Kick-off: single-axis vacuum prealigner for 300 mm wafers

Our robot customers need a station that finds a wafer's centre and notch between cassette and process tool. The robot lays the wafer down; our unit grips it from below by vacuum, measures it and turns the notch to the requested angle. The robot corrects the centre at pick-up. Volume is 400 a year.

**Host**
- Ledge 70 mm deep, with the rest of the unit overhanging. Four M5 screws from below on 45 x 94 mm; two 4 mm dowels, 94 mm apart on the pattern's middle line.
- Turning axis 208.5 mm from the dowel line; wafer plane 56 mm above the ledge.
- Robot hand: 90 mm fork opening, fingers reaching 100 mm past the axis. It needs 25 mm below the wafer plane and brings wafers in 8 mm above it.
- Host controller with motor amplifier and signal processing. Cables: shell-18 round power plug, 15-way D-sub, 24 V DC wires. Vacuum: -40 kPa on 6 mm tube.

**Targets**
- Wafer 0.128 kg, laid up to 10 mm off centre; 120 rpm.
- Centre within 0.1 mm, notch within 0.1 degree, in 5 s.
- 10 N downward on the chuck; the drive's full torque against a jammed chuck.
- At most 330 x 130 x 190 mm without mating plugs, and 4 kg.
- 100 wafers an hour, day and night; wearing parts last a year.
- Clean room: no drive dust at the wafer. Wafer to earth below 10^8 ohm.
- A power cut or stop must not release the wafer.
- Vacuum readable at the unit. Wafer contact surface replaceable in place; a removed unit returns to its taught station.
- Prepare for a later 200 mm version.

We have milling, turning, grinding, sheet metal and electronics assembly, with suppliers for castings, mouldings, extrusions, printed parts, optics and coatings.

# The design

**Thirty-one millimetres under the hand**

The wafer plane is 56 mm above the ledge and the hand takes 25, so everything under the hand must stay below 31 mm. I put the deck's top at 26; its screw heads reach 27.7.

The hand also shifts up to 10 mm to correct the centre. With a 90 mm fork, the chuck's cone may be 64 mm across: 45 - 32 - 10 leaves 3 mm a side.

**Turn the wafer past one line of light**

A camera could see the whole wafer at once. With a 60 degree view it would stand 150 / tan 30 = 260 mm above it, and we have 190 mm in total. So the chuck turns the rim through a narrow light curtain, 150 mm from the axis, and a line sensor records the edge against the motor's encoder.

**The motor stands outside the wafer's circle**

A 40 mm servo is 69.5 mm long and cannot stand under the chuck. A flat direct-drive motor might fit, but it would put its heat and its own encoder right under the wafer. I stand an ordinary servo upright in a tower over the ledge, shaft down, and take a belt 207 mm to the chuck. The tower ends at x = 63 mm, and a wafer 10 mm off centre reaches x = 80.

**Inertia sets the ratio, not torque**

The wafer has ½ x 0.128 x 0.15² = 0.00144 kg m². Reaching 120 rpm in 0.4 s takes 0.045 N m; seal and belt add perhaps 0.02. The 50 W motor gives 0.159 x 5 x 0.95 = 0.755 N m at the chuck.

Inertia is tighter. Wafer and chuck, 0.0015 kg m², appear as 6.0e-5 at the motor through 5:1. That is 14 times the rotor and pulley, where 20 is allowed; 4:1 would give 22. So the pulleys have 16 and 80 teeth, and the motor runs at 600 rpm.

The amplifier limits the motor to 0.185 N m, or 0.88 at the chuck. On the small pulley's 5.1 mm pitch radius that is 36 N. A belt set to 20 N per span passes 40 N before one span goes slack.

**Spindle and grip**

Play between two bearings 12 mm apart grows more than twelvefold at the rim. I therefore use a preloaded 7901 angular-contact pair, back to back. A screw cap clamps the outer rings, and a lock nut clamps cone and inner rings at about 3 kN. A 2 mm pin keys the cone; even without clamp friction it sees 0.88 / 0.006 = 147 N. Over its 2.0 mm² that is 73 MPa, where spring steel bears some 400 in shear.

The pad is static-dissipative PEEK, 46.5 mm across. At the switch's -33 kPa set point, its 43 mm field pulls with 1452 mm² x 0.033 = 48 N. With friction 0.2 and a 14.3 mm mean radius it holds 0.14 N m, three times the ramp's need. Friction is a handbook value, so the notch is read again before handover.

Vacuum rises through the hollow 420 stainless spindle. A dry-running lip seal rides on its 8 mm tail, for which hardening has still to be specified. At three turns a wafer, a year is 876,000 x 3 x 25 mm = 66 km of rubbing, which needs a life test.

A normally open valve keeps the wafer held without power, as long as the host's vacuum lasts. A 1 mm orifice on the supply side lets the display switch tell a held wafer from an empty chuck.

**A sharp shadow**

A bare 3 mm lamp 25 mm above the wafer would blur the edge by 3 x 13 / 25 = 1.6 mm at the pixels. A 0.15 mm point-source LED behind a 50 mm lens gives 0.15 / 50 x 13 = 0.04 mm. The price is a head 75.5 mm high.

The light gap runs from z = 51 to 67. An incoming wafer, 8 mm high, passes 2.2 mm under the head. Ten millimetres off centre, the wafer clears the post by 6 mm and the lamp lead's tie by 4.7.

**Plate, deck and skins**

At 400 a year I machine the solid aluminium parts from 6061 plate and bar: bearing seats, registers and optical faces need cutting in any case. The base is 15 mm thick plus a 2 mm pad on the ledge. Tower frame and spindle housing locate on it. Its belt window opens downward, because the belt must loop round the vacuum feed.

For stiffness I count only 49 mm of solid width at the tower's edge and ignore the deck. With I about 14,000 mm⁴, 10 N at the chuck gives 10 x 186³ / (3 x 69,000 x 14,000) = 0.02 mm.

The tower's panel and covers are 1.5 mm stainless, laser-cut and bent. The covers' flange holes are drilled or tapped after bending. The hatch and the belt's and sensor's covers are laser-cut from 5052 sheet, 1.5 to 2 mm thick.

**Dust and static**

The cone's skirt overlaps a step on the housing as a labyrinth. An O-ring seals housing to deck, and a 0.3 mm shim roofs the slit between tower and deck. Sensor cables rise through a well closed by the sensor's riser. Charge flows through pad, cone, spindle, conductive bearing grease and frame to the earth stud, so seats and threads are masked from anodising.

**Wires and tubes**

All host connections sit on the tower's top. Sensor leads run in a channel beside the belt, with spare loops in the riser; no cable flexes in service. A 4 mm tube takes vacuum along a groove in the base. The 24 V switch plug has four ways and the 5 V lamp plug three, so they cannot be swapped.

**Build and service**

The frame and motor go on first. The spindle cartridge, built and preloaded aside, drops into its register. Belt, feed block and lower cover follow from below, then panel, deck, sensor and tower covers. A draw screw tensions the belt, which is gauged through a hatch in the deck.

The pad comes off on one screw without disturbing the preload. Belt and lip seal need the unit on a bench; that is the cost of feeding the vacuum in from below the pulley.

**Check against the brief**

- Host mounting, axis and wafer plane: met, at 45 x 94, 208.5 and 56 mm.
- Hand: met; 2.2 mm between incoming wafer and sensor head, 3 mm at the cone, 3.3 mm over screw heads, 6.5 mm from fingertips to sensor after a 10 mm correction.
- Host connections: met; shell-18 receptacle, 15-pin D-sub, 24 V terminals and 6 mm inlet.
- Wafer 10 mm off centre: met; the slit leaves at least 13.7 mm either side of the nominal edge.
- 0.128 kg at 120 rpm: met by calculation; grip to be tested.
- Accuracy: to be tested. One encoder step is 0.0005 degree at the chuck, but belt error and the single lens's spherical error need calibration.
- 5 s: to be tested. Scan 1.4 s and two turns of 0.9 s make 3.2 s of motion. At 100 wafers an hour each has 36 s, so that pace is met even at 5 s.
- 10 N on the chuck: met by calculation, with about 0.02 mm of sag in the base and 1 MPa of bending stress, where 6061-T6 yields at about 240.
- Jammed chuck: belt tension and pin suffice by calculation; belt teeth and set screws to be tested.
- Size: met, 295 x 117 x 168 mm over screw heads, switch and inlet.
- Mass: to be weighed; estimated at 3 to 3.5 kg.
- Year's wear, particles and earth resistance: to be tested.
- Held without power: open. The valve keeps the line open, but a cut that also stops the host's vacuum loses the grip. The customer must say whether the vacuum outlasts a cut; if not, the inlet needs a check valve and reservoir, which the model lacks.
- Vacuum display, pad change and return to station: met, by the front switch, single pad screw and dowels.
- 200 mm version: prepared only. A recess, two spare threads and two spare dowel holes lie 50 mm inward. The moved sensor will end at x = 173.5 mm, so the deck screw beside it stands at 180; at 164 its head would be under the riser. The hatch is 28 mm wide and clears the sensor by 0.5 mm, where 30 mm would overlap it by as much. The wall between recess and cable well is still to be cut through for that version; cut now, it would open the inside to the wafer. The moved riser will also leave the cable well open to the wafer, so that version needs a lid there. How the lid is fastened has to be worked out, and the model has neither cut nor lid. Today's fingers reach x = 140 and would strike the moved sensor's foot: either the 200 mm hand reaches at most 56 mm past the axis, which we must ask the customer, or riser and foot must become narrower than 70 mm, with their screws, dowels and the lamp lead moved inward.

The line sensor's package dimensions must still be checked against its data sheet. Its room allows 0.5 mm of error in height and pixel position.

design.py (build123d, millimetres) builds the pieces and their assembly, and ends with product, the parts list, where each made piece names the folder of its shop programs. Its other words: bodies: what moves as one, the first standing still; joins: how the copies of a body hold; joints: a tree, each at 0 in the pose drawn; couples: gears, screws, belts and cables; cables: drawn only; order: each copy with the way it comes from, and how far; show: about six seconds of the product at work; stands: false if it is held, hung or bolted down; mounted: what a wall, door or bench holds; part_of: the larger machine; yearly: how many are made in a year; spec: the ratings, loads, sizes and flows of such a product; drives: what moves each axis; tools: tool points with their payload. Part 1 of 3:

FILE: design.py
"""Single-axis vacuum prealigner for 300 mm wafers.

x runs from the tower's end to the chuck, z up from the mounting pad, and the display looks toward -y.
Names that end in _Z are heights over the pad. Each piece has z = 0 at its own underside, unless its function says otherwise.
"""
from collections import namedtuple
from math import acos, asin, atan2, cos, degrees, pi, radians, sin, sqrt, tan

from build123d import *


# ---------------------------------------------------------------- shop standards
PITCH = {2: 0.4, 2.5: 0.45, 3: 0.5, 4: 0.7, 5: 0.8}  # metric coarse
CLEAR = {2: 2.4, 2.5: 2.9, 3: 3.4, 4: 4.5}  # clearance holes
COUNTERBORE = {3: 6, 4: 8}
COUNTERSINK = {2: 4.5, 4: 9}  # ISO 10642
WASHER = {3: (7, 0.5), 4: (9, 0.8)}  # ISO 10673, captive
LEAD_IN = 0.3
DRILL_POINT = 0.3  # length of a 118 degree point, in diameters
PLAY = 0.03  # off the shaft of a pilot
DOWEL_D, DOWEL_TIGHT, DOWEL_SLIP = 3, 2.98, 3.03
SHEET, BEND_R = 1.5, 1.5
CLINCH_D = 4.2  # hole for a self-clinching nut or standoff M3; those in stainless sheet are of the hardened kind
BOARD_T = 1.6
UP, DOWN, LEFT, RIGHT, FRONT, REAR = (0, 0, 1), (0, 0, -1), (-1, 0, 0), (1, 0, 0), (0, -1, 0), (0, 1, 0)

Holes = namedtuple("Holes", "name kind size spots way depth blind extra", defaults=(False, 0))  # extra: a counterbore's depth, or a pipe thread's pitch


def at(spots, z, dx=0, dy=0):
    return [(x + dx, y + dy, z) for x, y in spots]


def grid(xs, ys):
    return [(x, y) for x in xs for y in ys]


def both(v):
    return (-v, v)


def polar(r, angles):
    return [(r * cos(radians(a)), r * sin(radians(a))) for a in angles]


def contour(z0, *corners):
    """A turned contour as (diameter, height over z0); a third number chamfers that corner."""
    points = [Vector(c[0] / 2, c[1] - z0) for c in corners]
    out = []
    for k, (corner, p) in enumerate(zip(corners, points)):
        if len(corner) == 2:
            out.append(p)
        else:
            out += [p + (q - p).normalized() * corner[2] for q in (points[k - 1], points[(k + 1) % len(points)])]
    return [(round(2 * p.X, 3), round(p.Y, 3)) for p in out]


# ---------------------------------------------------------------- main sizes
LENGTH, WIDTH, NOSE_R = 293, 106, 28
HALF = WIDTH / 2
AXIS_X = 240  # theta
WAFER_R = 150  # SEMI M1
LIGHT_X = AXIS_X - WAFER_R
PAD_H, PAD_L, PAD_RAMP = 2, 58, 10
BASE_Z, DECK_Z, WAFER_Z, TOWER_Z = 17, 26, 56, 143
TOWER_L = 63
SENSOR_X = 95

# ---------------------------------------------------------------- belt drive
BELT_PITCH, BELT_W, BELT_BACK, BELT_TOOTH, PITCH_DROP = 2, 6, 0.6, 0.75, 0.254  # 2GT
TOOTH_TIP_R, TOOTH_FLANK_R, TOOTH_ROOT_W = 0.555, 1, 1.2  # 2GT, on the belt and in both pulleys
DRIVE_TEETH, DRIVEN_TEETH, BELT_TEETH = 16, 80, 256
RATIO = DRIVEN_TEETH / DRIVE_TEETH
DRIVE_D, DRIVEN_D = (round(BELT_PITCH * n / pi - 2 * PITCH_DROP, 2) for n in (DRIVE_TEETH, DRIVEN_TEETH))
MOTOR_X = 33  # 207 between centres, for a belt of 512
PULLEY_Z, PULLEY_W, PULLEY_WEB, PULLEY_DISH_D = 9, 7, 2.5, 30
DRIVEN_FLANGE_D, DRIVEN_FLANGE_T = 53, 0.5
BELT_Z = PULLEY_Z + (PULLEY_W - BELT_W) / 2
DRIVE_FLANGE_D, DRIVE_HUB_H, SET_SCREW_Z = 14, 7, 20  # this pulley is set flush with the shaft's end
MOTOR_SIDE, MOTOR_L, MOTOR_FLANGE_T, MOTOR_PILOT_D, MOTOR_SHAFT_D, MOTOR_SHAFT_L, MOTOR_FLAT = 40, 69.5, 4.5, 30, 6, 25, 2.5
MOTOR_SCREWS = polar(46 / 2, (45, 225))
ROTOR_D, ROTOR_SPAN = 22, (15, 37)  # 4.2e-6 kg m2: wafer and chuck are 14 times the rotor with its pulley, and the motor is rated for 20
MOTOR_RATED, MOTOR_PEAK, BELT_EFFICIENCY = 0.159, 0.185, 0.95  # N m; the amplifier holds the peak to what the belt bears
CHUCK_RATED, CHUCK_PEAK = (round(torque * RATIO * BELT_EFFICIENCY, 3) for torque in (MOTOR_RATED, MOTOR_PEAK))
MOTOR_POWER_AT, MOTOR_ENCODER_AT = (-23, -5, 46), (6, 23.5, 60)  # where the leads leave its two plugs; both lie behind the rear cover

# ---------------------------------------------------------------- spindle cartridge
BEARING_ID, BEARING_OD, BEARING_W, BEARING_SPAN = 12, 24, 6, 12  # 7901, a pair back to back; it may be up to 0.5 narrow, and all that it carries then lies that much lower
LOWER_BEARING_Z = 21
UPPER_BEARING_Z = LOWER_BEARING_Z + BEARING_SPAN
NOSE_Z = UPPER_BEARING_Z + BEARING_W  # where the cone bears on the inner ring, and the retainer on the outer
HOUSING_Z, RING_Z, RING_D, LABYRINTH_D, LABYRINTH_Z = 15, 24, 75, 56, 28
BOSS_D, BOSS_PITCH, BOSS_THREAD_L, BOSS_TOP_Z = 30, 1, 8, NOSE_Z - 1  # M30 x 1; the outer ring always stands proud of it
RETAINER_Z, RETAINER_D, RETAINER_T, RETAINER_RELIEF, RETAINER_FLATS, RETAINER_FLAT_H = 32, 36, 2, 2, 34, 5
BAY_D, BAY_Z, GATE_Z = 57, 8, 17.5  # the room that the pulley turns in; the belt passes between its wall and the flange
DECK_GLAND_D, DECK_GLAND_Z, DECK_GLAND_W = 72.8, 19.3, 2.65  # for an O-ring 72 x 2, which shuts the belt's room off from the wafer
SCREW_CIRCLE, CAP_SEAT, CARTRIDGE_SCREW_SEAT = 66, 3.3, 3.8
HOUSING_SCREWS = polar(SCREW_CIRCLE / 2, (-105, -35, 35, 105))
PULLEY_SCREWS = polar(22 / 2, (45, 135, 225, 315))
SPINDLE_Z, TAIL_D, TAIL_LEAD_IN = 8, 8, (6.5, 2)  # the tail and its lead-in are those of the lip seal, ISO 6194
FLANGE_Z, FLANGE_T, FLANGE_D, SHOULDER_D = PULLEY_Z + PULLEY_W + DRIVEN_FLANGE_T, 2.5, 28, 15
WEB_Z = FLANGE_Z - PULLEY_WEB
TAIL_BORE_D, TAIL_BORE_L, PAD_SCREW, PAD_SCREW_L, PAD_SCREW_VENT, TOP_THREAD_L = 4, 26, 4, 12, 1.5, 8  # the vented screw holds the pad and nothing else
PIN_D, PIN_L, PIN_Z, PIN_DEPTH, KEYWAY_W, KEYWAY_TO = 2, 4, 41, 2.2, 2.05, 8
SKIRT_GAP = 1.5  # over the housing; 1 with the narrowest bearings
CONE_Z, CONE_D, SKIRT_Z, CONE_TOP_Z, CONE_TOP_D = RING_Z + SKIRT_GAP, 64, 32, 50, 47
CONE_WEB_Z, CONE_HOLLOW_D, CONE_ROOM_D, CONE_NOSE_D = 42, 51, 47, 15.6
NUT_D, NUT_H, NUT_THREAD, NUT_PITCH, NUT_ROOM_D = 24, 5, 10, 0.75, 25  # M10 x 0.75; it is ground flush with the cone's top, within 0.01
NUT_Z, NUT_PINS = CONE_TOP_Z - NUT_H, polar(17 / 2, (45, 135, 225, 315))
SEAT_D, SEAT_Z, SEAT_TOP_Z, NECK_D, NECK_W = BEARING_ID - PLAY, NOSE_Z - 0.8, 43, 8.8, 1.5  # the cone's seat on the spindle, and the thread's relief
SPINDLE_TOP_Z = CONE_TOP_Z - 0.7
PAD_SEAL_CORD, PAD_SEAL_GAP, PAD_GLAND_D = 3, 2.6, 12.5  # an O-ring 4 x 3, squeezed 13%, and 30% with the narrowest bearings
CHUCK_D, CHUCK_RECESS_D, CHUCK_RECESS_H, LAND_CHAMFER = 46.5, 43, 0.5, 0.15
RIB_RADII, RIB_W, CHANNEL_W, CHANNEL_ANGLE = (5.5, 10.5, 15.5), 1.5, 3, -12
CHUCK_DOWELS, CHUCK_DOWEL_D, CHUCK_DOWEL_L, CHUCK_DOWEL_Z = grid(both(17.5), [0]), 2.5, 6, 46.5

SPINDLE_OUT = contour(SPINDLE_Z, (TAIL_BORE_D, SPINDLE_Z), (TAIL_LEAD_IN[0], SPINDLE_Z), (TAIL_D, SPINDLE_Z + TAIL_LEAD_IN[1]), (TAIL_D, WEB_Z), (BEARING_ID - PLAY, WEB_Z, LEAD_IN),
                      (BEARING_ID - PLAY, FLANGE_Z), (FLANGE_D, FLANGE_Z, LEAD_IN), (FLANGE_D, FLANGE_Z + FLANGE_T, LEAD_IN), (SHOULDER_D, FLANGE_Z + FLANGE_T),
                      (SHOULDER_D, LOWER_BEARING_Z), (BEARING_ID, LOWER_BEARING_Z), (BEARING_ID, SEAT_Z), (SEAT_D, SEAT_Z), (SEAT_D, SEAT_TOP_Z, LEAD_IN),
                      (NECK_D, SEAT_TOP_Z), (NECK_D, SEAT_TOP_Z + NECK_W), (NUT_THREAD, SEAT_TOP_Z + NECK_W), (NUT_THREAD, SPINDLE_TOP_Z, 0.5), (PAD_SCREW, SPINDLE_TOP_Z))
SPINDLE_H, TOP_BORE_D = round(SPINDLE_TOP_Z - SPINDLE_Z, 1), PAD_SCREW - PITCH[PAD_SCREW]
SPINDLE_IN = [(TAIL_BORE_D, 0), (TAIL_BORE_D, TAIL_BORE_L), (TOP_BORE_D, TAIL_BORE_L + DRILL_POINT * (TAIL_BORE_D - TOP_BORE_D)), (TOP_BORE_D, SPINDLE_H - TOP_THREAD_L),
              (PAD_SCREW, SPINDLE_H - TOP_THREAD_L), (PAD_SCREW, SPINDLE_H)]
SPINDLE_HOLES = [Holes("pulley screws", "tapped", 2.5, at(PULLEY_SCREWS, FLANGE_Z - SPINDLE_Z), UP, FLANGE_T),
                 Holes("drive pin", "plain", PIN_D, [(BEARING_ID / 2, 0, PIN_Z - SPINDLE_Z)], LEFT, PIN_DEPTH, True)]
HOUSING_OUT = contour(HOUSING_Z, (BAY_D, HOUSING_Z), (RING_D - PLAY, HOUSING_Z, 0.5), (RING_D - PLAY, DECK_GLAND_Z), (DECK_GLAND_D, DECK_GLAND_Z),
                      (DECK_GLAND_D, DECK_GLAND_Z + DECK_GLAND_W), (RING_D - PLAY, DECK_GLAND_Z + DECK_GLAND_W), (RING_D - PLAY, RING_Z, LEAD_IN), (LABYRINTH_D, RING_Z),
                      (LABYRINTH_D, LABYRINTH_Z, LEAD_IN), (BOSS_D, LABYRINTH_Z), (BOSS_D, BOSS_TOP_Z, 0.7), (BEARING_OD + 2 * LEAD_IN, BOSS_TOP_Z))
LIP_D, LIP_Z = 21, FLANGE_Z + FLANGE_T + 0.5
HOUSING_IN = contour(HOUSING_Z, (BAY_D, HOUSING_Z), (BAY_D, GATE_Z), (FLANGE_D + 2, GATE_Z), (FLANGE_D + 2, LIP_Z), (LIP_D, LIP_Z), (LIP_D, LOWER_BEARING_Z),
                     (BEARING_OD, LOWER_BEARING_Z), (BEARING_OD, BOSS_TOP_Z - LEAD_IN), (BEARING_OD + 2 * LEAD_IN, BOSS_TOP_Z))
HOUSING_HOLES = [Holes("cartridge screws", "tapped", 3, at(HOUSING_SCREWS, 0), UP, 6, True)]
RETAINER_H, RETAINER_THREAD_L = NOSE_Z + RETAINER_T - RETAINER_Z, NOSE_Z - RETAINER_RELIEF - RETAINER_Z
RETAINER_RELIEF_D = BOSS_D + 0.4
RETAINER_OUT = contour(0, (BOSS_D + 2 * LEAD_IN, 0), (RETAINER_D, 0, LEAD_IN), (RETAINER_D, RETAINER_H, LEAD_IN), (LIP_D, RETAINER_H))
RETAINER_IN = [(BOSS_D + 2 * LEAD_IN, 0), (BOSS_D, LEAD_IN), (BOSS_D, RETAINER_THREAD_L), (RETAINER_RELIEF_D, RETAINER_THREAD_L), (RETAINER_RELIEF_D, RETAINER_H - RETAINER_T),
               (LIP_D, RETAINER_H - RETAINER_T), (LIP_D, RETAINER_H)]
SPACER_L, SPACER_BORE = BEARING_SPAN - BEARING_W, BEARING_ID + 0.1  # both spacers are ground together, to one length
SPACER_OUT = [(SHOULDER_D, 0), (SHOULDER_D, SPACER_L)]
SPACER_IN = [(SPACER_BORE + 2 * LEAD_IN, 0), (SPACER_BORE, LEAD_IN), (SPACER_BORE, SPACER_L - LEAD_IN), (SPACER_BORE + 2 * LEAD_IN, SPACER_L)]
OUTER_SPACER_D = BEARING_OD - 0.1
OUTER_SPACER_OUT = [(OUTER_SPACER_D, 0), (OUTER_SPACER_D, SPACER_L)]
OUTER_SPACER_IN = [(LIP_D + 2 * LEAD_IN, 0), (LIP_D, LEAD_IN), (LIP_D, SPACER_L - LEAD_IN), (LIP_D + 2 * LEAD_IN, SPACER_L)]
SKIRT_BORE = LABYRINTH_D + 2
CONE_OUT = contour(CONE_Z, (SKIRT_BORE, CONE_Z), (CONE_D, CONE_Z, 0.5), (CONE_D, SKIRT_Z), (CONE_TOP_D, CONE_TOP_Z), (NUT_ROOM_D + 2 * LEAD_IN, CONE_TOP_Z))
CONE_IN = contour(CONE_Z, (SKIRT_BORE, CONE_Z), (SKIRT_BORE, SKIRT_Z - 1), (CONE_HOLLOW_D, NOSE_Z), (BEARING_ID, NOSE_Z, LEAD_IN), (BEARING_ID, NUT_Z), (NUT_ROOM_D, NUT_Z),
                  (NUT_ROOM_D, CONE_TOP_Z - LEAD_IN), (NUT_ROOM_D + 2 * LEAD_IN, CONE_TOP_Z))
CONE_HOLES = [Holes("pad dowels", "reamed", CHUCK_DOWEL_D - 0.02, at(CHUCK_DOWELS, CONE_TOP_Z - CONE_Z), DOWN, 4, True)]
NUT_OUT = contour(0, (NUT_THREAD + 2 * LEAD_IN, 0), (NUT_D, 0, LEAD_IN), (NUT_D, NUT_H, LEAD_IN), (NUT_THREAD + 2, NUT_H))
NUT_IN = [(NUT_THREAD + 2 * LEAD_IN, 0), (NUT_THREAD, LEAD_IN), (NUT_THREAD, NUT_H - 1), (NUT_THREAD + 2, NUT_H)]  # the wide mouth clears the O-ring
NUT_HOLES = [Holes("pin spanner", "plain", 3.1, at(NUT_PINS, NUT_H), DOWN, NUT_H)]
CHUCK_H, PAD_GLAND_Z = WAFER_Z - CONE_TOP_Z, SPINDLE_TOP_Z + PAD_SEAL_GAP
FIELD_Z = WAFER_Z - CHUCK_RECESS_H
CHUCK_OUT = contour(CONE_TOP_Z, (PAD_GLAND_D + 2 * LEAD_IN, CONE_TOP_Z), (CHUCK_D, CONE_TOP_Z, LEAD_IN), (CHUCK_D, WAFER_Z, LEAD_IN), (COUNTERSINK[PAD_SCREW], WAFER_Z))  # it lies on nut and cone
CHUCK_IN = contour(CONE_TOP_Z, (PAD_GLAND_D + 2 * LEAD_IN, CONE_TOP_Z), (PAD_GLAND_D, CONE_TOP_Z + LEAD_IN), (PAD_GLAND_D, PAD_GLAND_Z), (CLEAR[PAD_SCREW], PAD_GLAND_Z),
                   (CLEAR[PAD_SCREW], FIELD_Z - (COUNTERSINK[PAD_SCREW] - CLEAR[PAD_SCREW]) / 2), (COUNTERSINK[PAD_SCREW], FIELD_Z), (COUNTERSINK[PAD_SCREW], WAFER_Z))
CHUCK_HOLES = [Holes("dowels", "plain", CHUCK_DOWEL_D + 0.1, at(CHUCK_DOWELS, 0), UP, 3, True)]
PULLEY_HOLES = [Holes("spindle screws", "plain", CLEAR[2.5], at(PULLEY_SCREWS, FLANGE_Z - PULLEY_Z), DOWN, PULLEY_WEB)]

# ---------------------------------------------------------------- vacuum line
INLET_AT = (19, 34)
SWITCH_X, SWITCH_Z, SWITCH_SIDE, BEZEL_SIDE, BEZEL_T, SWITCH_PROUD, SWITCH_DEPTH, SWITCH_PORT_L = 30, 108, 30, 35.5, 6, 9, 16, 9.5
SWITCH_CUTOUT, SWITCH_NECK, SWITCH_SHOULDER = 31, 28.5, 3  # panel cut-out of a 30 mm digital pressure switch
DISPLAY, DISPLAY_UP, KEY_DOWN, KEY_PITCH, KEY_SIZE, SET_KEY_SIZE = (26, 18), 3, 11, 9, (6, 3.2), (8, 3.6)
SWITCH_PLUG_AT = (-8, 11.5, -SWITCH_DEPTH - 5)
TUBE_D, TUBE_BORE, TUBE_BEND, TUBE_Z = 4, 2.5, 10, 5
BARB_HEX_H, BARB_L, BARB_RIDGE_D, PUSH_IN = 2.5, 5, 3.1, 8
OUTLET_AT = (SWITCH_X, INLET_AT[1])
PORT_ANGLE = 140  # of the feed block's port, which leads the tube out of the belt's way
TUBE_KNEE = (AXIS_X + OUTLET_AT[1] / tan(radians(PORT_ANGLE)), OUTLET_AT[1])
SLACK_X, SLACK_Y = 6, (-15.5, 5.5)  # a bow in the switch's tube, to hold it by at the tower's open end
FILTER_Z, FILTER_L, FILTER_D = 42, 45, 10
FEED_Z, FEED_BOSS_D, FEED_TOP_Z, FEED_FLAT, FEED_SCREW_ANGLES = PAD_H, 16, 13.5, 25, (-85, 0, 85)
FEED_LAND, FEED_RELIEF_D, JACK_ANGLES = 2, RING_D + 0.6, (65, 245)  # a short register, and two threads to jack the block out of it
FEED_BORE, FEED_FLOOR_Z, SEAL_D, SEAL_W = TAIL_D + 0.8, 3.5, 12, 3  # for a lip seal 8 x 12 x 3
SEAL_Z = FEED_TOP_Z - SEAL_W
FEED_SCREWS, FEED_JACKS = (polar(SCREW_CIRCLE / 2, [a - PORT_ANGLE for a in angles]) for angles in (FEED_SCREW_ANGLES, JACK_ANGLES))  # the block's own x points to its port
FEED_OUT = contour(FEED_Z, (0, FEED_Z), (RING_D - PLAY, FEED_Z, LEAD_IN), (RING_D - PLAY, BAY_Z, 0.5), (FEED_BOSS_D, BAY_Z), (FEED_BOSS_D, FEED_TOP_Z, LEAD_IN),
                   (SEAL_D + 2 * LEAD_IN, FEED_TOP_Z))
FEED_IN = contour(FEED_Z, (0, FEED_Z), (0, FEED_FLOOR_Z), (FEED_BORE, FEED_FLOOR_Z), (FEED_BORE, SEAL_Z), (SEAL_D, SEAL_Z), (SEAL_D, FEED_TOP_Z - LEAD_IN),
                  (SEAL_D + 2 * LEAD_IN, FEED_TOP_Z))
FEED_HOLES = [Holes("flange screws", "counterbored", 3, at(FEED_SCREWS, 0), UP, BAY_Z - FEED_Z, False, CAP_SEAT),
              Holes("jack threads", "tapped", 3, at(FEED_JACKS, 0), UP, BAY_Z - FEED_Z),
              Holes("gallery", "plain", 2.5, [(FEED_FLAT, 0, TUBE_Z - FEED_Z)], LEFT, FEED_FLAT - 3),
              Holes("vacuum port", "tapped", 3, [(FEED_FLAT, 0, TUBE_Z - FEED_Z)], LEFT, 4, True)]
PANEL_Z = TOWER_Z - SHEET  # underside of the tower's top
MANIFOLD_Z, MANIFOLD_X, MANIFOLD_W = 102, (-10, 19), 16  # its origin lies under the inlet
MANIFOLD_H = PANEL_Z - MANIFOLD_Z
VALVE_Z, PORT_PITCH, VALVE_SCREW_X, VALVE_BODY_H, VALVE_H = 119, (OUTLET_AT[0] - INLET_AT[0]) / 2, 10.5, 12, 30
INLET_THREAD, INLET_PITCH = 9.728, 0.907  # G1/8
ORIFICE_D, ORIFICE_L = 1, 6.5  # the line's tightest place lies ahead of the switch: it reads -40 kPa with a wafer and about -13 without, and is set to -33
MANIFOLD_SCREWS = grid([11.5], both(5))
MANIFOLD_FACE, PORT_H = -MANIFOLD_W / 2, VALVE_Z - MANIFOLD_Z
MANIFOLD_HOLES = [Holes("inlet G1/8", "tapped", INLET_THREAD, [(0, 0, MANIFOLD_H)], DOWN, 9, True, INLET_PITCH),
                  Holes("supply gallery", "plain", 4, [(0, 0, MANIFOLD_H)], DOWN, MANIFOLD_H - PORT_H + 2, True),
                  Holes("panel screws", "tapped", 3, at(MANIFOLD_SCREWS, MANIFOLD_H), DOWN, 6, True),
                  Holes("chuck gallery", "plain", 2.5, [(2 * PORT_PITCH, 0, 0)], UP, PORT_H + 1.5, True),
                  Holes("chuck port", "tapped", 3, [(2 * PORT_PITCH, 0, 0)], UP, 4, True),
                  Holes("switch gallery", "plain", 2.5, [(2 * PORT_PITCH, MANIFOLD_FACE, SWITCH_Z - MANIFOLD_Z)], REAR, MANIFOLD_W / 2, True),
                  Holes("switch port", "tapped", 3, [(2 * PORT_PITCH, MANIFOLD_FACE, SWITCH_Z - MANIFOLD_Z)], REAR, 4, True),
                  Holes("supply orifice", "plain", ORIFICE_D, [(0, MANIFOLD_FACE, PORT_H)], REAR, ORIFICE_L, True),
                  Holes("valve port", "plain", 2, [(2 * PORT_PITCH, MANIFOLD_FACE, PORT_H)], REAR, MANIFOLD_W / 2, True),
                  Holes("vent", "plain", 2.5, [(PORT_PITCH, MANIFOLD_FACE, PORT_H)], REAR, MANIFOLD_W),
                  Holes("valve screws", "tapped", 2, [(PORT_PITCH + x, MANIFOLD_FACE, PORT_H) for x in both(VALVE_SCREW_X)], REAR, 5, True)]

# ---------------------------------------------------------------- base plate and deck
CAVITY_R, MOTOR_BAY_D = 6, 36  # the belt's window runs from the motor's bay to the pulley's
CABLE_CHANNEL, CHANNEL_FLOOR_Z = (18, 98, -41, -28), 4
TUBE_SHAFT, GROOVE_W, GROOVE_Z = (24, 46, 30, 38), 5, 7.3
SHIM, SHIM_R, SHIM_T, SHIM_GAP, SHIM_SEAT = (55, 71, -45, 45), 4, 0.3, 0.3, 0.4  # roofs the belt's window between tower and deck
BELT_COVER, BELT_COVER_R, BELT_COVER_GAP = (12, 282, -41, 41), 8, 0.5
BELT_COVER_SCREWS = [(x, side * y) for x, y in ((20, 24), (105, 26), (180, 28), (275, 30)) for side in both(1)]
MOUNT_SCREWS, MOUNT_DOWELS = grid((9, 54), both(47)), grid([TOWER_L / 2], both(47))
FRAME_SCREWS, FRAME_DOWELS, FRAME_SCREW_SEAT = grid((20, 43), both(46.5)), [(10, -9), (10, 9)], 6.5
DECK_SCREWS = [(180, 44), (286, -23), (286, 23)]  # the first stands clear of the sensor's place for 200 mm wafers
UNDER_SCREWS = grid([SENSOR_X], both(45.5))
DECK_DOWELS = [(140, 46.5), (270, -42)]
BASE_HOLES = [Holes("frame screws", "tapped", 4, at(FRAME_SCREWS, BASE_Z), DOWN, 9, True),
              Holes("deck screws", "tapped", 3, at(DECK_SCREWS + UNDER_SCREWS, BASE_Z), DOWN, 9.5, True),
              Holes("frame and deck dowels", "reamed", DOWEL_TIGHT, at(FRAME_DOWELS + DECK_DOWELS, BASE_Z), DOWN, 6, True),
              Holes("feed block screws", "tapped", 3, at(polar(SCREW_CIRCLE / 2, FEED_SCREW_ANGLES), HOUSING_Z, AXIS_X), DOWN, HOUSING_Z - BAY_Z),
              Holes("cartridge screws", "counterbored", 3, at(HOUSING_SCREWS, BAY_Z, AXIS_X), UP, HOUSING_Z - BAY_Z, False, CARTRIDGE_SCREW_SEAT),
              Holes("belt cover screws", "tapped", 2, at(BELT_COVER_SCREWS, PAD_H), UP, 5.5, True),
              Holes("mounting screws", "tapped", 5, at(MOUNT_SCREWS, 0), UP, 10, True),
              Holes("mounting dowels", "reamed", 4, at(MOUNT_DOWELS, 0), UP, 8, True)]
BELT_COVER_HOLES = [Holes("screws", "countersunk", 2, at(BELT_COVER_SCREWS, 0), UP, SHEET)]
DECK_X, DECK_T, DECK_EDGE_R, DECK_END_R, OPENING_D = 65, DECK_Z - BASE_Z, 3, 5, 76
OPENING_CHAMFER = 0.5
OPENING_LEAD_IN = 1  # for the O-ring
RECESS, RECESS_DEPTH, RECESS_R = (122, 171, -40, -9), 7.5, 5
CABLE_WELL = (72, 117, *RECESS[2:])  # the riser stands on the wall between well and recess, and so shuts the inside off from the wafer
CABLE_HOLE = (CABLE_WELL[0], 96, CABLE_WELL[2], -26)
DECK_POCKET, DECK_POCKET_DEPTH = (76, 196, -4, 38), 6
HATCH_AT, HATCH_SIZE, HATCH_R, HATCH_T, HATCH_GAP = (188, -28), (28, 30), 4, 2, 0.5
HATCH_SCREWS = grid(both(10.5), both(10.5))
HATCH_OPENING = (14, 26)
FOOT_SCREWS, FOOT_DOWELS = grid(both(25), both(43.5)), grid(both(17.5), [-43.5])  # from the sensor's middle
SPARE_X = SENSOR_X + 50  # the sensor's middle for 200 mm wafers; the threads and dowel holes there stay empty
SPARE_SCREWS = grid([25], both(43.5))  # the other two threads are shared
DECK_HOLES = [Holes("deck screws", "plain", CLEAR[3], at(DECK_SCREWS, DECK_T), DOWN, DECK_T),
              Holes("screws under the sensor", "counterbored", 3, at(UNDER_SCREWS, DECK_T), DOWN, DECK_T, False, CAP_SEAT),
              Holes("sensor screws", "tapped", 3, at(FOOT_SCREWS, DECK_T, SENSOR_X) + at(SPARE_SCREWS, DECK_T, SPARE_X), DOWN, DECK_T),
              Holes("sensor dowels", "reamed", DOWEL_TIGHT, at(FOOT_DOWELS, DECK_T, SENSOR_X) + at(FOOT_DOWELS, DECK_T, SPARE_X), DOWN, DECK_T),
              Holes("hatch screws", "tapped", 2, at(HATCH_SCREWS, DECK_T - HATCH_T, *HATCH_AT), DOWN, DECK_T - HATCH_T),
              Holes("base dowels", "reamed", DOWEL_SLIP, at(DECK_DOWELS, 0), UP, 5.5, True)]
HATCH_HOLES = [Holes("screws", "countersunk", 2, at(HATCH_SCREWS, HATCH_T), DOWN, HATCH_T)]

# ---------------------------------------------------------------- tower
INNER, WALL_X = HALF - SHEET, TOWER_L - SHEET
FRAME_T, FRAME_TAPER, FRAME_FLAT = 10, 4, 30
GUIDE_DEPTH, PULLEY_WINDOW, FRAME_WINDOW, WINDOW_R = 1, (26, 42), (20, 51, 30, 40.5), 4.5
PLATE_L, PLATE_W, PLATE_T, PLATE_R = 48, 62, 7, 3
PLATE_TAKE_UP, PLATE_SLACK = 2, 4  # the motor's travel each way; the slack lets the belt over a flange
PLATE_Z = BASE_Z + FRAME_T - GUIDE_DEPTH
MOTOR_Z = PLATE_Z + PLATE_T
PLATE_SCREWS = grid(both(15), both(25.5))
DRAW_LUG, DRAW_Z = (3.5, 6.5, -7, 7), MOTOR_Z - 3  # a screw through this lug draws the belt tight
GUIDE = (DRAW_LUG[1], 2 * TOWER_L, *both(PLATE_W / 2), PLATE_R + 0.5)
PLATE_HOLES = [Holes("motor screws", "tapped", 4, at(MOTOR_SCREWS, PLATE_T), DOWN, PLATE_T),
               Holes("draw screw", "tapped", 3, [(-PLATE_L / 2, 0, DRAW_Z - PLATE_Z)], RIGHT, (PLATE_L - MOTOR_PILOT_D) / 2)]
SKIN_Z = BASE_Z + 0.2  # lower edge of panel and covers
LOW_SCREW_Z, COVER_SCREW_X, END_SCREW_Y = 21.5, (10.5, 53.5), 24
PANEL_SCREWS, PANEL_SCREW_SEAT = grid(both(14.5), [22]), 7.8  # y and z; they run through the frame from its open end
NEAR_WEB, FAR_WEB = MOTOR_X - PULLEY_WINDOW[0] / 2 - SHEET, WALL_X - MOTOR_X - PULLEY_WINDOW[0] / 2
TOP_SCREWS = grid((9.5, TOWER_L - 9.5), both(47))
SIDE_SCREW_Y, SIDE_SCREW_Z = 45, 53
TOP_FLANGE_Y, SIDE_FLANGE_Y, CORNER_RELIEF = 42.5, 40, 0.8
COVER_TOP_Z = PANEL_Z - SHEET - BEND_R - CORNER_RELIEF  # of its upright bends
TOP_FLANGE_X = (SHEET + BEND_R + CORNER_RELIEF, WALL_X - SHEET - BEND_R - CORNER_RELIEF)
FRAME_HOLES = [Holes("base screws", "counterbored", 4, at(FRAME_SCREWS, FRAME_T), DOWN, FRAME_T, False, FRAME_SCREW_SEAT),
               Holes("base dowels", "reamed", DOWEL_SLIP, at(FRAME_DOWELS, FRAME_T - GUIDE_DEPTH), DOWN, FRAME_T - GUIDE_DEPTH),
               Holes("motor plate screws", "tapped", 4, at(PLATE_SCREWS, FRAME_T - GUIDE_DEPTH, MOTOR_X), DOWN, FRAME_T - GUIDE_DEPTH),
               Holes("front cover screws", "tapped", 3, [(x, -INNER, LOW_SCREW_Z - BASE_Z) for x in COVER_SCREW_X], REAR, 5.5, True),
               Holes("rear cover screws", "tapped", 3, [(x, INNER, LOW_SCREW_Z - BASE_Z) for x in COVER_SCREW_X], FRONT, 5.5, True),
               Holes("end screws", "tapped", 3, [(SHEET, y, LOW_SCREW_Z - BASE_Z) for y in both(END_SCREW_Y)], RIGHT, 5.5, True),
               Holes("draw screw", "plain", CLEAR[3], [(DRAW_LUG[0], 0, DRAW_Z - BASE_Z)], RIGHT, DRAW_LUG[1] - DRAW_LUG[0]),
               Holes("key for the pulley", "plain", CLEAR[3], [(SHEET, 0, SET_SCREW_Z - BASE_Z)], RIGHT, NEAR_WEB),
               Holes("panel screw heads", "counterbored", 3, [(SHEET, y, z - BASE_Z) for y, z in PANEL_SCREWS], RIGHT, NEAR_WEB, False, PANEL_SCREW_SEAT),
               Holes("panel screws", "plain", CLEAR[3], [(WALL_X, y, z - BASE_Z) for y, z in PANEL_SCREWS], LEFT, FAR_WEB)]
RECEPTACLE_AT, RECEPTACLE_D, RECEPTACLE_H, RECEPTACLE_FLANGE = (41, -24.5), 28.6, 20.5, 35  # MIL-DTL-5015 shell 18, thread 1 1/8-18
RECEPTACLE_SCREWS, RECEPTACLE_FLANGE_T = grid(both(13.5), both(13.5)), 3
RECEPTACLE_PINS, RECEPTACLE_CUP = polar(5.5, range(-36, 324, 72)), 18  # insert 18-11
CONTACT_D, CONTACT_COLLAR = 2.4, (4, 2)  # size 12
DSUB_AT, DSUB_SHELL, DSUB_POSTS, DSUB_CUP = (50.5, 17), (8.4, 25.3), grid([0], both(33.3 / 2)), 9  # D-sub shell A, 15 pins, inside
DSUB_WALL = 0.4
TERMINAL_AT, TERMINAL_W, TERMINAL_L, TERMINAL_H, TERMINAL_PITCH, TERMINAL_TAIL = (8, -23), 16, 31, 18, 9.5, 9
TERMINAL_PINS = grid([3], (-TERMINAL_PITCH, 0, TERMINAL_PITCH))
TERMINAL_SCREWS = grid([-3], both(TERMINAL_PITCH / 2))
EARTH_STUD_Y, EARTH_STUD_Z = 24, 118
BRACKET_Y, BRACKET_X, BRACKET_Z, BRACKET_H, BRACKET_FLANGE_Y = -22.5, 5, 42, 48, -37
BRACKET_STUDS = grid([-31], (56, 76))  # y and z
STANDOFF_L = 8
IO_X, IO_Z, IO_SIZE, IO_R, IO_SCREWS = 31, 66, (50, 46), 2, grid(both(21), both(19))  # interface board
IO_Y = BRACKET_Y - STANDOFF_L
WALL_SCREWS = grid(both(SIDE_SCREW_Y), [SIDE_SCREW_Z])  # y and z
PANEL_TOP_HOLES = [(RECEPTACLE_D + 0.6, [RECEPTACLE_AT]), (INLET_THREAD + 0.8, [INLET_AT]), (CLEAR[3], TOP_SCREWS)] + [
    (d, [(cx + x, cy + y) for x, y in spots]) for d, (cx, cy), spots in (
        (CLEAR[3], RECEPTACLE_AT, RECEPTACLE_SCREWS), (CLEAR[3], DSUB_AT, DSUB_POSTS), (CLEAR[3], INLET_AT, MANIFOLD_SCREWS),
        (CLEAR[3], TERMINAL_AT, TERMINAL_SCREWS), (5.4, TERMINAL_AT, TERMINAL_PINS))]
PANEL_WALL_HOLES = [(CLEAR[3], WALL_SCREWS), (CLINCH_D, PANEL_SCREWS), (3, [(EARTH_STUD_Y, EARTH_STUD_Z), *BRACKET_STUDS])]
DSUB_CUTOUT = (*(size + 2 * DSUB_WALL + 0.6 for size in DSUB_SHELL), 2)


def cover_threads(side):
    """A cover's top flange is too narrow for clinch nuts and is tapped: its three pitches bear 3 kN, and a screw pulls with 1. Side is -1 at the front."""
    return [Holes("top screws", "tapped", 3, at([p for p in TOP_SCREWS if p[1] * side > 0], PANEL_Z - SKIN_Z), DOWN, SHEET)]


def cover_nuts(side):
    """The holes for clinch nuts in a cover's side flanges, 5 from both edge and bend."""
    walls = [(WALL_X, LEFT)] + [(SHEET, RIGHT)] * (side < 0)
    return [Holes("side nut", "plain", CLINCH_D, [(x, side * SIDE_SCREW_Y, SIDE_SCREW_Z - SKIN_Z)], way, SHEET) for x, way in walls]


END_SCREWS = grid(both(END_SCREW_Y), [LOW_SCREW_Z]) + [(-SIDE_SCREW_Y, SIDE_SCREW_Z)]  # y and z
BRACKET_HOLES = [Holes("panel studs", "plain", CLEAR[3], [(WALL_X, y, z - BRACKET_Z) for y, z in BRACKET_STUDS], LEFT, SHEET)]

# ---------------------------------------------------------------- edge sensor; x from its middle
BLOCK_L, BLOCK_W, BLOCK_R = 57, 98, 1.5
RISER_T, FOOT_T, BODY_T, BODY_W, LID_T = 11, 8.5, 12, 68, 2
BODY_Z = DECK_Z + RISER_T
LID_Z = BODY_Z + BODY_T
HEAD_Z, HEAD_L, HEAD_W, HEAD_H, HEAD_R, FACE_T = 67, 60, 64, 75.5, 1.5, 2
FACE_Y = -HEAD_W / 2
OPTIC_X = LIGHT_X - SENSOR_X
LEAD_AT, SLEEVE_D, SLEEVE_TOP_Z, TIE_Z = (-19, -38), 5.5, 119, 61
SLEEVE_GRIP_D, EARTH_WIRE_D, EARTH_WIRE_AT = 5.2, 1.4, (0, -3.6)  # the wire's place from the sleeve, in the tie: in front, out of the wafer's way
LEAD_SLIT_W = 2.5  # the plugged lead's wires go in sideways
COLLAR_D, COLLAR_H = 7.8, 3  # at the sleeve's foot; it covers the slit as far as the riser's wall
RISER_WINDOW = (45, 82, 3.5)
RISER_HOLES = [Holes("sensor screws", "plain", CLEAR[3], at(FOOT_SCREWS, RISER_T), DOWN, RISER_T),
               Holes("sensor dowels", "reamed", DOWEL_SLIP, at(FOOT_DOWELS, RISER_T), DOWN, RISER_T)]
POST_X, POST_W, POST_H = (-BLOCK_L / 2, -21), 60, HEAD_Z - LID_Z
POST_SCREWS, POST_DOWELS, POST_SCREW_SEAT, POST_DOWEL_L = grid([-24.5], both(21)), grid([-24.5], both(26.5)), 6, 26
POST_HOLES = [Holes("head screws", "plain", CLEAR[3], at(POST_SCREWS, POST_H), DOWN, POST_H),
              Holes("dowels", "reamed", DOWEL_TIGHT, at(POST_DOWELS, POST_H), DOWN, POST_H)]
LID_X, LID_W, WINDOW_X, WINDOW_W = (-20.7, 27), 64, 20, 44
LID_SCREWS = grid((-17, 24), both(28.5))
LID_STEP, LID_STEP_DEPTH = (-12, WINDOW_X, -27.5, 27.5, 2), 0.5  # a shallow border beside the window
LID_HOLES = [Holes("screws", "countersunk", 2, at(LID_SCREWS, LID_T), DOWN, LID_T)]
GLASS_X, GLASS_W, GLASS_T, GLASS_R, GLASS_PLAY = (-19.8, 23), 50, 1.1, 2, 1
MASK_T, GLASS_GAP, SLIT = 0.3, 0.2, (28.7, 3)  # 2048 pixels of 14 microns; their row may lie 0.5 off the package's middle
GLASS_SEAT = BODY_T - MASK_T - GLASS_T - GLASS_GAP
CCD_SIZE, CCD_ROOM, LIGHT_SLOT = (41.6, 10, 4.4), (44, 18), (31, 4)
CCD_GAP = 0.8  # over the cover glass; the ILX511's package may be 0.5 higher
LINE_BOARD, LINE_BOARD_R, LINE_BOARD_SEAT, LINE_SCREWS = (-26, 24, -16.5, 16.5), 3, 3.8, grid((-18, 17), both(13))
CCD_ROOM_Z = LINE_BOARD_SEAT + CCD_SIZE[2] + CCD_GAP
LINE_ROOM, CABLE_BAY = (-27, 25, -17.5, 17.5), (-14, 2, -38, 0)
BODY_HOLES = [Holes("sensor screws", "plain", CLEAR[3], at(FOOT_SCREWS, FOOT_T), DOWN, FOOT_T),
              Holes("sensor dowels", "reamed", DOWEL_SLIP, at(FOOT_DOWELS, FOOT_T), DOWN, FOOT_T),
              Holes("lead", "plain", SLEEVE_GRIP_D, at([LEAD_AT], FOOT_T), DOWN, FOOT_T),
              Holes("post dowels", "reamed", DOWEL_SLIP, at(POST_DOWELS, BODY_T), DOWN, 5.5, True),
              Holes("lid screws", "tapped", 2, at(LID_SCREWS, BODY_T), DOWN, 5, True),
              Holes("head screws", "counterbored", 3, at(POST_SCREWS, 0), UP, BODY_T, False, POST_SCREW_SEAT),
              Holes("board screws", "tapped", 2, at(LINE_SCREWS, LINE_BOARD_SEAT), UP, GLASS_SEAT - LINE_BOARD_SEAT)]
HEAD_WALL, HEAD_FLOOR, HEAD_ROOM_R, HEAD_NECK, HEAD_BELLY = 3, 10, 7.5, 44, (16, 67)
FACE_SCREWS = grid(both(25.5), (12.5, 71))  # x, and z from the head's underside
BARREL_D, BARREL_L, BARREL_FLANGE_D, BARREL_FLANGE_T, BARREL_SEAT, BARREL_BORE_L = 36, 55.5, 46, 2, 4.2, 18  # its length sets the LED's chip in the focus
BARREL_Z, BARREL_RECESS_D = HEAD_Z + BARREL_SEAT - BARREL_FLANGE_T, BARREL_FLANGE_D + 0.4
BARREL_SCREWS = polar(41 / 2, (0, 105, 255))
LENS_D, LENS_R, LENS_EDGE, LENS_FLAT, LENS_RING_D, LENS_RING_PITCH, LENS_RING_H, APERTURE = 32, 25.8, 2, 10, 33, 0.75, 5, 29  # f = 50
LENS_BORE, LENS_SHOULDER, LENS_THREAD_L, BARREL_ROOF, LED_HOLE_D = LENS_RING_D - LENS_RING_PITCH, LENS_FLAT + 1.2, 8, 4, 9  # the roof's hole clears the LED's tab
LENS_CENTRE = LENS_FLAT - LENS_EDGE + sqrt(LENS_R ** 2 - (LENS_D / 2) ** 2)
LENS_RING_TOP = LENS_CENTRE - sqrt(LENS_R ** 2 - (APERTURE / 2) ** 2)
RING_SLOT = (2, 1)  # for a lens spanner
LAMP_BOARD_D, LAMP_SCREWS, LED_LEADS, LED_TAB_ANGLE = 34, grid(both(11), [0]), grid(both(1.27), [0]), -45
LED_GAP = 0.5  # the LED's can is one of its poles, and stands clear of the board's pads; it is soldered over a shim
BARREL_OUT = contour(0, (LENS_RING_D, 0), (BARREL_FLANGE_D, 0, LEAD_IN), (BARREL_FLANGE_D, BARREL_FLANGE_T), (BARREL_D - PLAY, BARREL_FLANGE_T),
                     (BARREL_D - PLAY, BARREL_L, 0.5), (LED_HOLE_D, BARREL_L))
BARREL_IN = [(LENS_RING_D, 0), (LENS_RING_D, LENS_THREAD_L), (LENS_BORE, LENS_THREAD_L), (LENS_BORE, LENS_SHOULDER), (APERTURE, LENS_SHOULDER),
             (APERTURE, BARREL_L - BARREL_ROOF), (LED_HOLE_D, BARREL_L - BARREL_ROOF), (LED_HOLE_D, BARREL_L)]
BARREL_HOLES = [Holes("flange screws", "plain", CLEAR[2], at(BARREL_SCREWS, 0), UP, BARREL_FLANGE_T),
                Holes("board screws", "tapped", 2, at(LAMP_SCREWS, BARREL_L), DOWN, BARREL_ROOF)]
LENS_RING_OUT = contour(0, (APERTURE, 0), (LENS_RING_D, 0, 0.5), (LENS_RING_D, LENS_RING_H, 0.5), (APERTURE, LENS_RING_H))
LENS_RING_IN = [(APERTURE, 0), (APERTURE, LENS_RING_H)]
HEAD_HOLES = [Holes("face screws", "tapped", 3, [(x, FACE_Y + FACE_T, z) for x, z in FACE_SCREWS], REAR, 7, True),
              Holes("post screws", "tapped", 3, at(POST_SCREWS, 0), UP, 7, True),
              Holes("post dowels", "reamed", DOWEL_SLIP, at(POST_DOWELS, 0), UP, 5.5, True),
              Holes("barrel screws", "tapped", 2, at(BARREL_SCREWS, BARREL_SEAT, OPTIC_X), UP, HEAD_FLOOR - BARREL_SEAT + 0.5)]  # through the floor, also where it rises into the room's corner
HOOD_X, HOOD_W, HOOD_DEPTH, HOOD_TAB_Z, HOOD_TOP_Z, HOOD_Z, HOOD_SCREW_Z = -1, 28.5, 16, 138.5, 127.5, 98, 134.5
HOOD_TAB_R = 2
HOOD_LIP_GAP, HOOD_NOTCH = 0.3, (9, 9)  # a lip that props it on the face plate, notched for the earth wire
GROMMET_Z, GROMMET_BORE, GROMMET_HOLE_D, GROMMET_D = 116, 9, 12, 15  # the lamp's plug passes it

# ---------------------------------------------------------------- JST PH headers with their plugs: ways, x, y and angle on the board (mouth toward -y at 0)
PLUG_PITCH, PLUG_DEPTH, PLUG_OUT, PLUG_H = 2, 7.6, 2, 4.8
IO_EDGE = IO_SIZE[1] / 2
SIGNAL_HEADER, SWITCH_HEADER = (8, 7.5, IO_EDGE, 180), (4, -9, IO_EDGE, 180)  # the switch's 24 V has four ways, the lamp's 5 V three, so that the leads can't be swapped
SENSOR_HEADER, LAMP_HEADER = (6, 8, -IO_EDGE, 0), (3, -6, -IO_EDGE, 0)
SUPPLY_HEADER, VALVE_HEADER, UPRIGHT_H = (2, -20, 9, 0), (2, -20, -3, 0), 8
LINE_HEADER, LED_HEADER = (6, -5, LINE_BOARD[3] - 0.8, 180), (3, 0, -13, 0)


# ---------------------------------------------------------------- features that many pieces share
BOTTOM = (Align.CENTER, Align.CENTER, Align.MIN)


def level(z):
    return Plane.XY.offset(z)


def upright(y):
    """A sketch plane for x and z at y; it extrudes toward -y."""
    return Plane.XZ.offset(-y)


def along(spot, way):
    return Location(Plane(spot, z_dir=way))


def patch(x0, x1, y0, y1, r=0, mode=Mode.ADD):
    """Adds a rectangle between those limits to the sketch."""
    with Locations(((x0 + x1) / 2, (y0 + y1) / 2)):
        RectangleRounded(x1 - x0, y1 - y0, r, mode=mode) if r else Rectangle(x1 - x0, y1 - y0, mode=mode)


def circles(spots, d, mode=Mode.SUBTRACT):
    with Locations(*spots):
        Circle(d / 2, mode=mode)


def block(x0, x1, y0, y1, z0, z1, mode=Mode.ADD):
    with Locations((x0, y0, z0)):
        Box(x1 - x0, y1 - y0, z1 - z0, align=Align.MIN, mode=mode)


def rod(spots, way, d, length, mode=Mode.ADD):
    with Locations(*[along(spot, way) for spot in spots]):
        Cylinder(d / 2, length, align=BOTTOM, mode=mode)


def seat(spot, way, d, depth, lead_in=LEAD_IN):
    """A bored seat with its lead-in."""
    rod([spot], way, d, depth, Mode.SUBTRACT)
    with Locations(along(spot, way)):
        Cone(d / 2 + lead_in, d / 2, lead_in, align=BOTTOM, mode=Mode.SUBTRACT)

def thread_pitch(holes):
    return holes.extra or PITCH[holes.size]


def tap_drill(holes):
    return round((holes.size - thread_pitch(holes)) * 20) / 20


def drill(table):
    """Cuts every hole of a piece's hole table."""
    for h in table:
        if h.kind == "reamed":
            for spot in h.spots:
                seat(spot, h.way, h.size, h.depth)
        else:
            rod(h.spots, h.way, CLEAR[h.size] if h.kind.startswith("counter") else h.size, h.depth, Mode.SUBTRACT)
        if h.kind == "plain" and h.blind:  # the drill's point
            with Locations(*[along(spot, h.way) * Pos(0, 0, h.depth) for spot in h.spots]):
                Cone(h.size / 2, 0, DRILL_POINT * h.size, align=BOTTOM, mode=Mode.SUBTRACT)
        elif h.kind == "tapped" and h.blind:
            rod(h.spots, h.way, tap_drill(h), h.depth + 2 * thread_pitch(h), Mode.SUBTRACT)
        elif h.kind == "counterbored":
            rod(h.spots, h.way, COUNTERBORE[h.size], h.extra, Mode.SUBTRACT)
        elif h.kind == "countersunk":
            with Locations(*[along(spot, h.way) for spot in h.spots]):
                Cone(COUNTERSINK[h.size] / 2, h.size / 2, (COUNTERSINK[h.size] - h.size) / 2, align=BOTTOM, mode=Mode.SUBTRACT)


def section(outside, inside=()):
    """The half section of a round piece, from its outer and inner contour, both listed upward as (diameter, z)."""
    inside = list(inside) or [(0, outside[0][1]), (0, outside[-1][1])]
    corners = list(dict.fromkeys((round(d / 2, 4), round(z, 4)) for d, z in list(outside) + inside[::-1]))
    with BuildSketch(Plane.XZ) as half:
        Polygon(*corners, align=None)
    return half.sketch


def folded(plane, corners, t=SHEET, r=BEND_R):
    """The section of a bent sheet, about its middle line."""
    with BuildSketch(plane) as strip:
        with BuildLine():
            FilletPolyline(*corners, radius=r + t / 2)
        trace(line_width=t)
    return strip.sketch


def base_outline(z, x0, end_r=0):
    with BuildSketch(level(z)) as outline:
        patch(x0, LENGTH, -HALF, HALF)
        fillet(outline.vertices().group_by(Axis.X)[-1], NOSE_R)
        if end_r:
            fillet(outline.vertices().group_by(Axis.X)[0], end_r)
    return outline.sketch


def round_both(first_spot, first_d, second_spot, second_d, mode=Mode.ADD):
    """Adds two circles and the tangents between them to the sketch, as a band lies round two wheels."""
    a, b = Vector(first_spot), Vector(second_spot)
    way = (b - a).normalized()
    turn = degrees(acos((first_d - second_d) / 2 / (b - a).length))
    left, right = (way.rotate(Axis.Z, angle) for angle in (turn, -turn))
    with BuildLine() as rim:
        Line(a + right * first_d / 2, b + right * second_d / 2)
        ThreePointArc(b + right * second_d / 2, b + way * second_d / 2, b + left * second_d / 2)
        Line(b + left * second_d / 2, a + left * first_d / 2)
        ThreePointArc(a + left * first_d / 2, a - way * first_d / 2, a + right * first_d / 2)
    make_face(rim.edges(), mode=mode)


def tube_groove():
    """The groove in the base's underside that leads the chuck's tube past the belt's window."""
    return folded(Plane.XY, [(AXIS_X, 0), TUBE_KNEE, OUTLET_AT], GROOVE_W, TUBE_BEND - GROOVE_W / 2)


def shim_outline(gap=0):
    x0, x1, y0, y1 = SHIM
    return x0 - gap, x1 + gap, y0 - gap, y1 + gap, SHIM_R + gap


# ---------------------------------------------------------------- base
def make_base_plate():
    with BuildPart() as p:
        extrude(base_outline(PAD_H, 0), BASE_Z - PAD_H)
        with BuildSketch(upright(0)):  # the mounting pad runs out in a ramp
            Polygon((0, 0), (PAD_L, 0), (PAD_L + PAD_RAMP, PAD_H), (0, PAD_H), align=None)
        extrude(amount=HALF, both=True)
        with BuildSketch():  # the belt goes in and out through this window
            round_both((MOTOR_X, 0), MOTOR_BAY_D, (AXIS_X, 0), BAY_D)
            patch(*TUBE_SHAFT, 3.5)
        extrude(amount=BASE_Z, mode=Mode.SUBTRACT)
        with BuildSketch(level(BASE_Z)):
            patch(*CABLE_CHANNEL, CAVITY_R)
        extrude(amount=CHANNEL_FLOOR_Z - BASE_Z, mode=Mode.SUBTRACT)
        with BuildSketch(level(BASE_Z)):
            patch(*shim_outline(SHIM_GAP))
        extrude(amount=-SHIM_SEAT, mode=Mode.SUBTRACT)
        with BuildSketch():  # room for the belt cover in the pad
            x0, x1, y0, y1 = BELT_COVER
            patch(x0 - BELT_COVER_GAP, x1, y0 - BELT_COVER_GAP, y1 + BELT_COVER_GAP, BELT_COVER_R + BELT_COVER_GAP)
        extrude(amount=PAD_H, mode=Mode.SUBTRACT)
        extrude(tube_groove(), GROOVE_Z, dir=UP, mode=Mode.SUBTRACT)
        seat((AXIS_X, 0, BASE_Z), DOWN, RING_D, BASE_Z - HOUSING_Z)  # register of the spindle cartridge
        seat((AXIS_X, 0, PAD_H), UP, FEED_RELIEF_D, BAY_Z - FEED_LAND - PAD_H)
        rod([(AXIS_X, 0, BAY_Z)], DOWN, RING_D, FEED_LAND, Mode.SUBTRACT)  # register of the feed block
        drill(BASE_HOLES)
    return p.part


def make_dust_shim():
    with BuildPart() as p:
        with BuildSketch():
            patch(*shim_outline())
        extrude(amount=SHIM_T)
    return p.part


def make_belt_cover():
    with BuildPart() as p:
        with BuildSketch():
            patch(*BELT_COVER, BELT_COVER_R)
        extrude(amount=SHEET)
        drill(BELT_COVER_HOLES)
    return p.part


def make_deck():
    with BuildPart() as p:
        extrude(base_outline(0, DECK_X, DECK_END_R), DECK_T)
        fillet(p.edges().group_by(Axis.Z)[-1], DECK_EDGE_R)
        seat((AXIS_X, 0, 0), UP, OPENING_D, DECK_T, OPENING_LEAD_IN)
        seat((AXIS_X, 0, DECK_T), DOWN, OPENING_D, DECK_T, OPENING_CHAMFER)
        with BuildSketch(level(DECK_T)):
            patch(*RECESS, RECESS_R)
            patch(*CABLE_WELL, RECESS_R)
        extrude(amount=-RECESS_DEPTH, mode=Mode.SUBTRACT)
        with BuildSketch(level(DECK_T)):
            with Locations(HATCH_AT):
                RectangleRounded(HATCH_SIZE[0] + 2 * HATCH_GAP, HATCH_SIZE[1] + 2 * HATCH_GAP, HATCH_R + HATCH_GAP)
        extrude(amount=-HATCH_T, mode=Mode.SUBTRACT)
        with BuildSketch():  # way to the belt, and way for the sensor's cables
            with Locations(HATCH_AT):
                RectangleRounded(*HATCH_OPENING, RECESS_R)
            patch(*CABLE_HOLE, RECESS_R)
        extrude(amount=DECK_T, mode=Mode.SUBTRACT)
        with BuildSketch():
            patch(*DECK_POCKET, CAVITY_R)
        extrude(amount=DECK_POCKET_DEPTH, mode=Mode.SUBTRACT)
        drill(DECK_HOLES)
    return p.part


def make_hatch():
    with BuildPart() as p:
        with BuildSketch():
            RectangleRounded(*HATCH_SIZE, HATCH_R)
        extrude(amount=HATCH_T)
        drill(HATCH_HOLES)
    return p.part


# ---------------------------------------------------------------- spindle cartridge
def make_bearing_housing():
    with BuildPart() as p:
        revolve(section(HOUSING_OUT, HOUSING_IN), Axis.Z)
        block(-RING_D, 0, *both(BAY_D / 2), 0, GATE_Z - HOUSING_Z, Mode.SUBTRACT)  # gate for the belt
        drill(HOUSING_HOLES)
    return p.part


def make_spindle():
    with BuildPart() as p:
        revolve(section(SPINDLE_OUT, SPINDLE_IN), Axis.Z)
        drill(SPINDLE_HOLES)
    return p.part


def make_bearing_spacer():
    with BuildPart() as p:
        revolve(section(SPACER_OUT, SPACER_IN), Axis.Z)
    return p.part


def make_outer_spacer():
    with BuildPart() as p:
        revolve(section(OUTER_SPACER_OUT, OUTER_SPACER_IN), Axis.Z)
    return p.part


def make_bearing_retainer():
    """A screw cap that clamps both outer rings and their spacer on the housing's lip."""
    with BuildPart() as p:
        revolve(section(RETAINER_OUT, RETAINER_IN), Axis.Z)
        for y0, y1 in ((-RETAINER_D, -RETAINER_FLATS / 2), (RETAINER_FLATS / 2, RETAINER_D)):  # flats for a spanner
            block(*both(RETAINER_D), y0, y1, RETAINER_H - RETAINER_FLAT_H, RETAINER_H, Mode.SUBTRACT)
    return p.part


def make_lock_nut():
    """It clamps the cone, both inner rings and their spacer on the spindle's shoulder, and bears the middle of the pad."""
    with BuildPart() as p:
        revolve(section(NUT_OUT, NUT_IN), Axis.Z)
        drill(NUT_HOLES)
    return p.part


def make_cone_hub():
    with BuildPart() as p:
        revolve(section(CONE_OUT, CONE_IN), Axis.Z)
        with BuildSketch(level(NOSE_Z - CONE_Z)):  # room for the retainer, round the nose that clamps the bearings
            Circle(CONE_ROOM_D / 2)
            circles([(0, 0)], CONE_NOSE_D)
        extrude(amount=CONE_WEB_Z - NOSE_Z, mode=Mode.SUBTRACT)
        block(0, KEYWAY_TO, *both(KEYWAY_W / 2), NOSE_Z - CONE_Z, NUT_Z - CONE_Z, Mode.SUBTRACT)
        drill(CONE_HOLES)
    return p.part


def make_chuck_pad():
    with BuildPart() as p:
        revolve(section(CHUCK_OUT, CHUCK_IN), Axis.Z)
        with BuildSketch(level(CHUCK_H)):  # the vacuum's field, with three broken rings that bear the wafer
            Circle(CHUCK_RECESS_D / 2)
            for r in reversed(RIB_RADII):
                Circle(r + RIB_W / 2, mode=Mode.SUBTRACT)
                Circle(r - RIB_W / 2)
            for angle in (CHANNEL_ANGLE, CHANNEL_ANGLE + 90):
                Rectangle(CHUCK_RECESS_D - CHANNEL_W, CHANNEL_W, rotation=angle)
        extrude(amount=-CHUCK_RECESS_H, mode=Mode.SUBTRACT)
        chamfer([edge for edge in p.edges().group_by(Axis.Z)[-1] if edge.length < pi * (CHUCK_RECESS_D + 1)], LAND_CHAMFER)  # every land and the rim's inner edge
        drill(CHUCK_HOLES)
    return p.part


def make_feed_block():
    with BuildPart() as p:
        revolve(section(FEED_OUT, FEED_IN), Axis.Z)
        block(FEED_FLAT, RING_D, *both(RING_D), 0, FEED_TOP_Z, Mode.SUBTRACT)
        drill(FEED_HOLES)
    return p.part


# ---------------------------------------------------------------- tower
def make_tower_frame():
    with BuildPart() as p:
        with BuildSketch():
            right = [(WALL_X - FRAME_TAPER, -INNER), (WALL_X, -FRAME_FLAT), (WALL_X, FRAME_FLAT), (WALL_X - FRAME_TAPER, INNER)]
            Polygon(*right, *[(TOWER_L - x, -y) for x, y in right], align=None)
            with Locations((MOTOR_X, 0)):
                RectangleRounded(*PULLEY_WINDOW, WINDOW_R, mode=Mode.SUBTRACT)
            x0, x1, y0, y1 = FRAME_WINDOW
            patch(x0, x1, y0, y1, WINDOW_R, Mode.SUBTRACT)
            patch(x0, x1, -y1, -y0, WINDOW_R, Mode.SUBTRACT)
        extrude(amount=FRAME_T)
        with BuildSketch(level(FRAME_T)):  # guide of the motor plate
            patch(*GUIDE)
        extrude(amount=-GUIDE_DEPTH, mode=Mode.SUBTRACT)
        block(*DRAW_LUG, FRAME_T, MOTOR_Z - BASE_Z)
        drill(FRAME_HOLES)
    return p.part
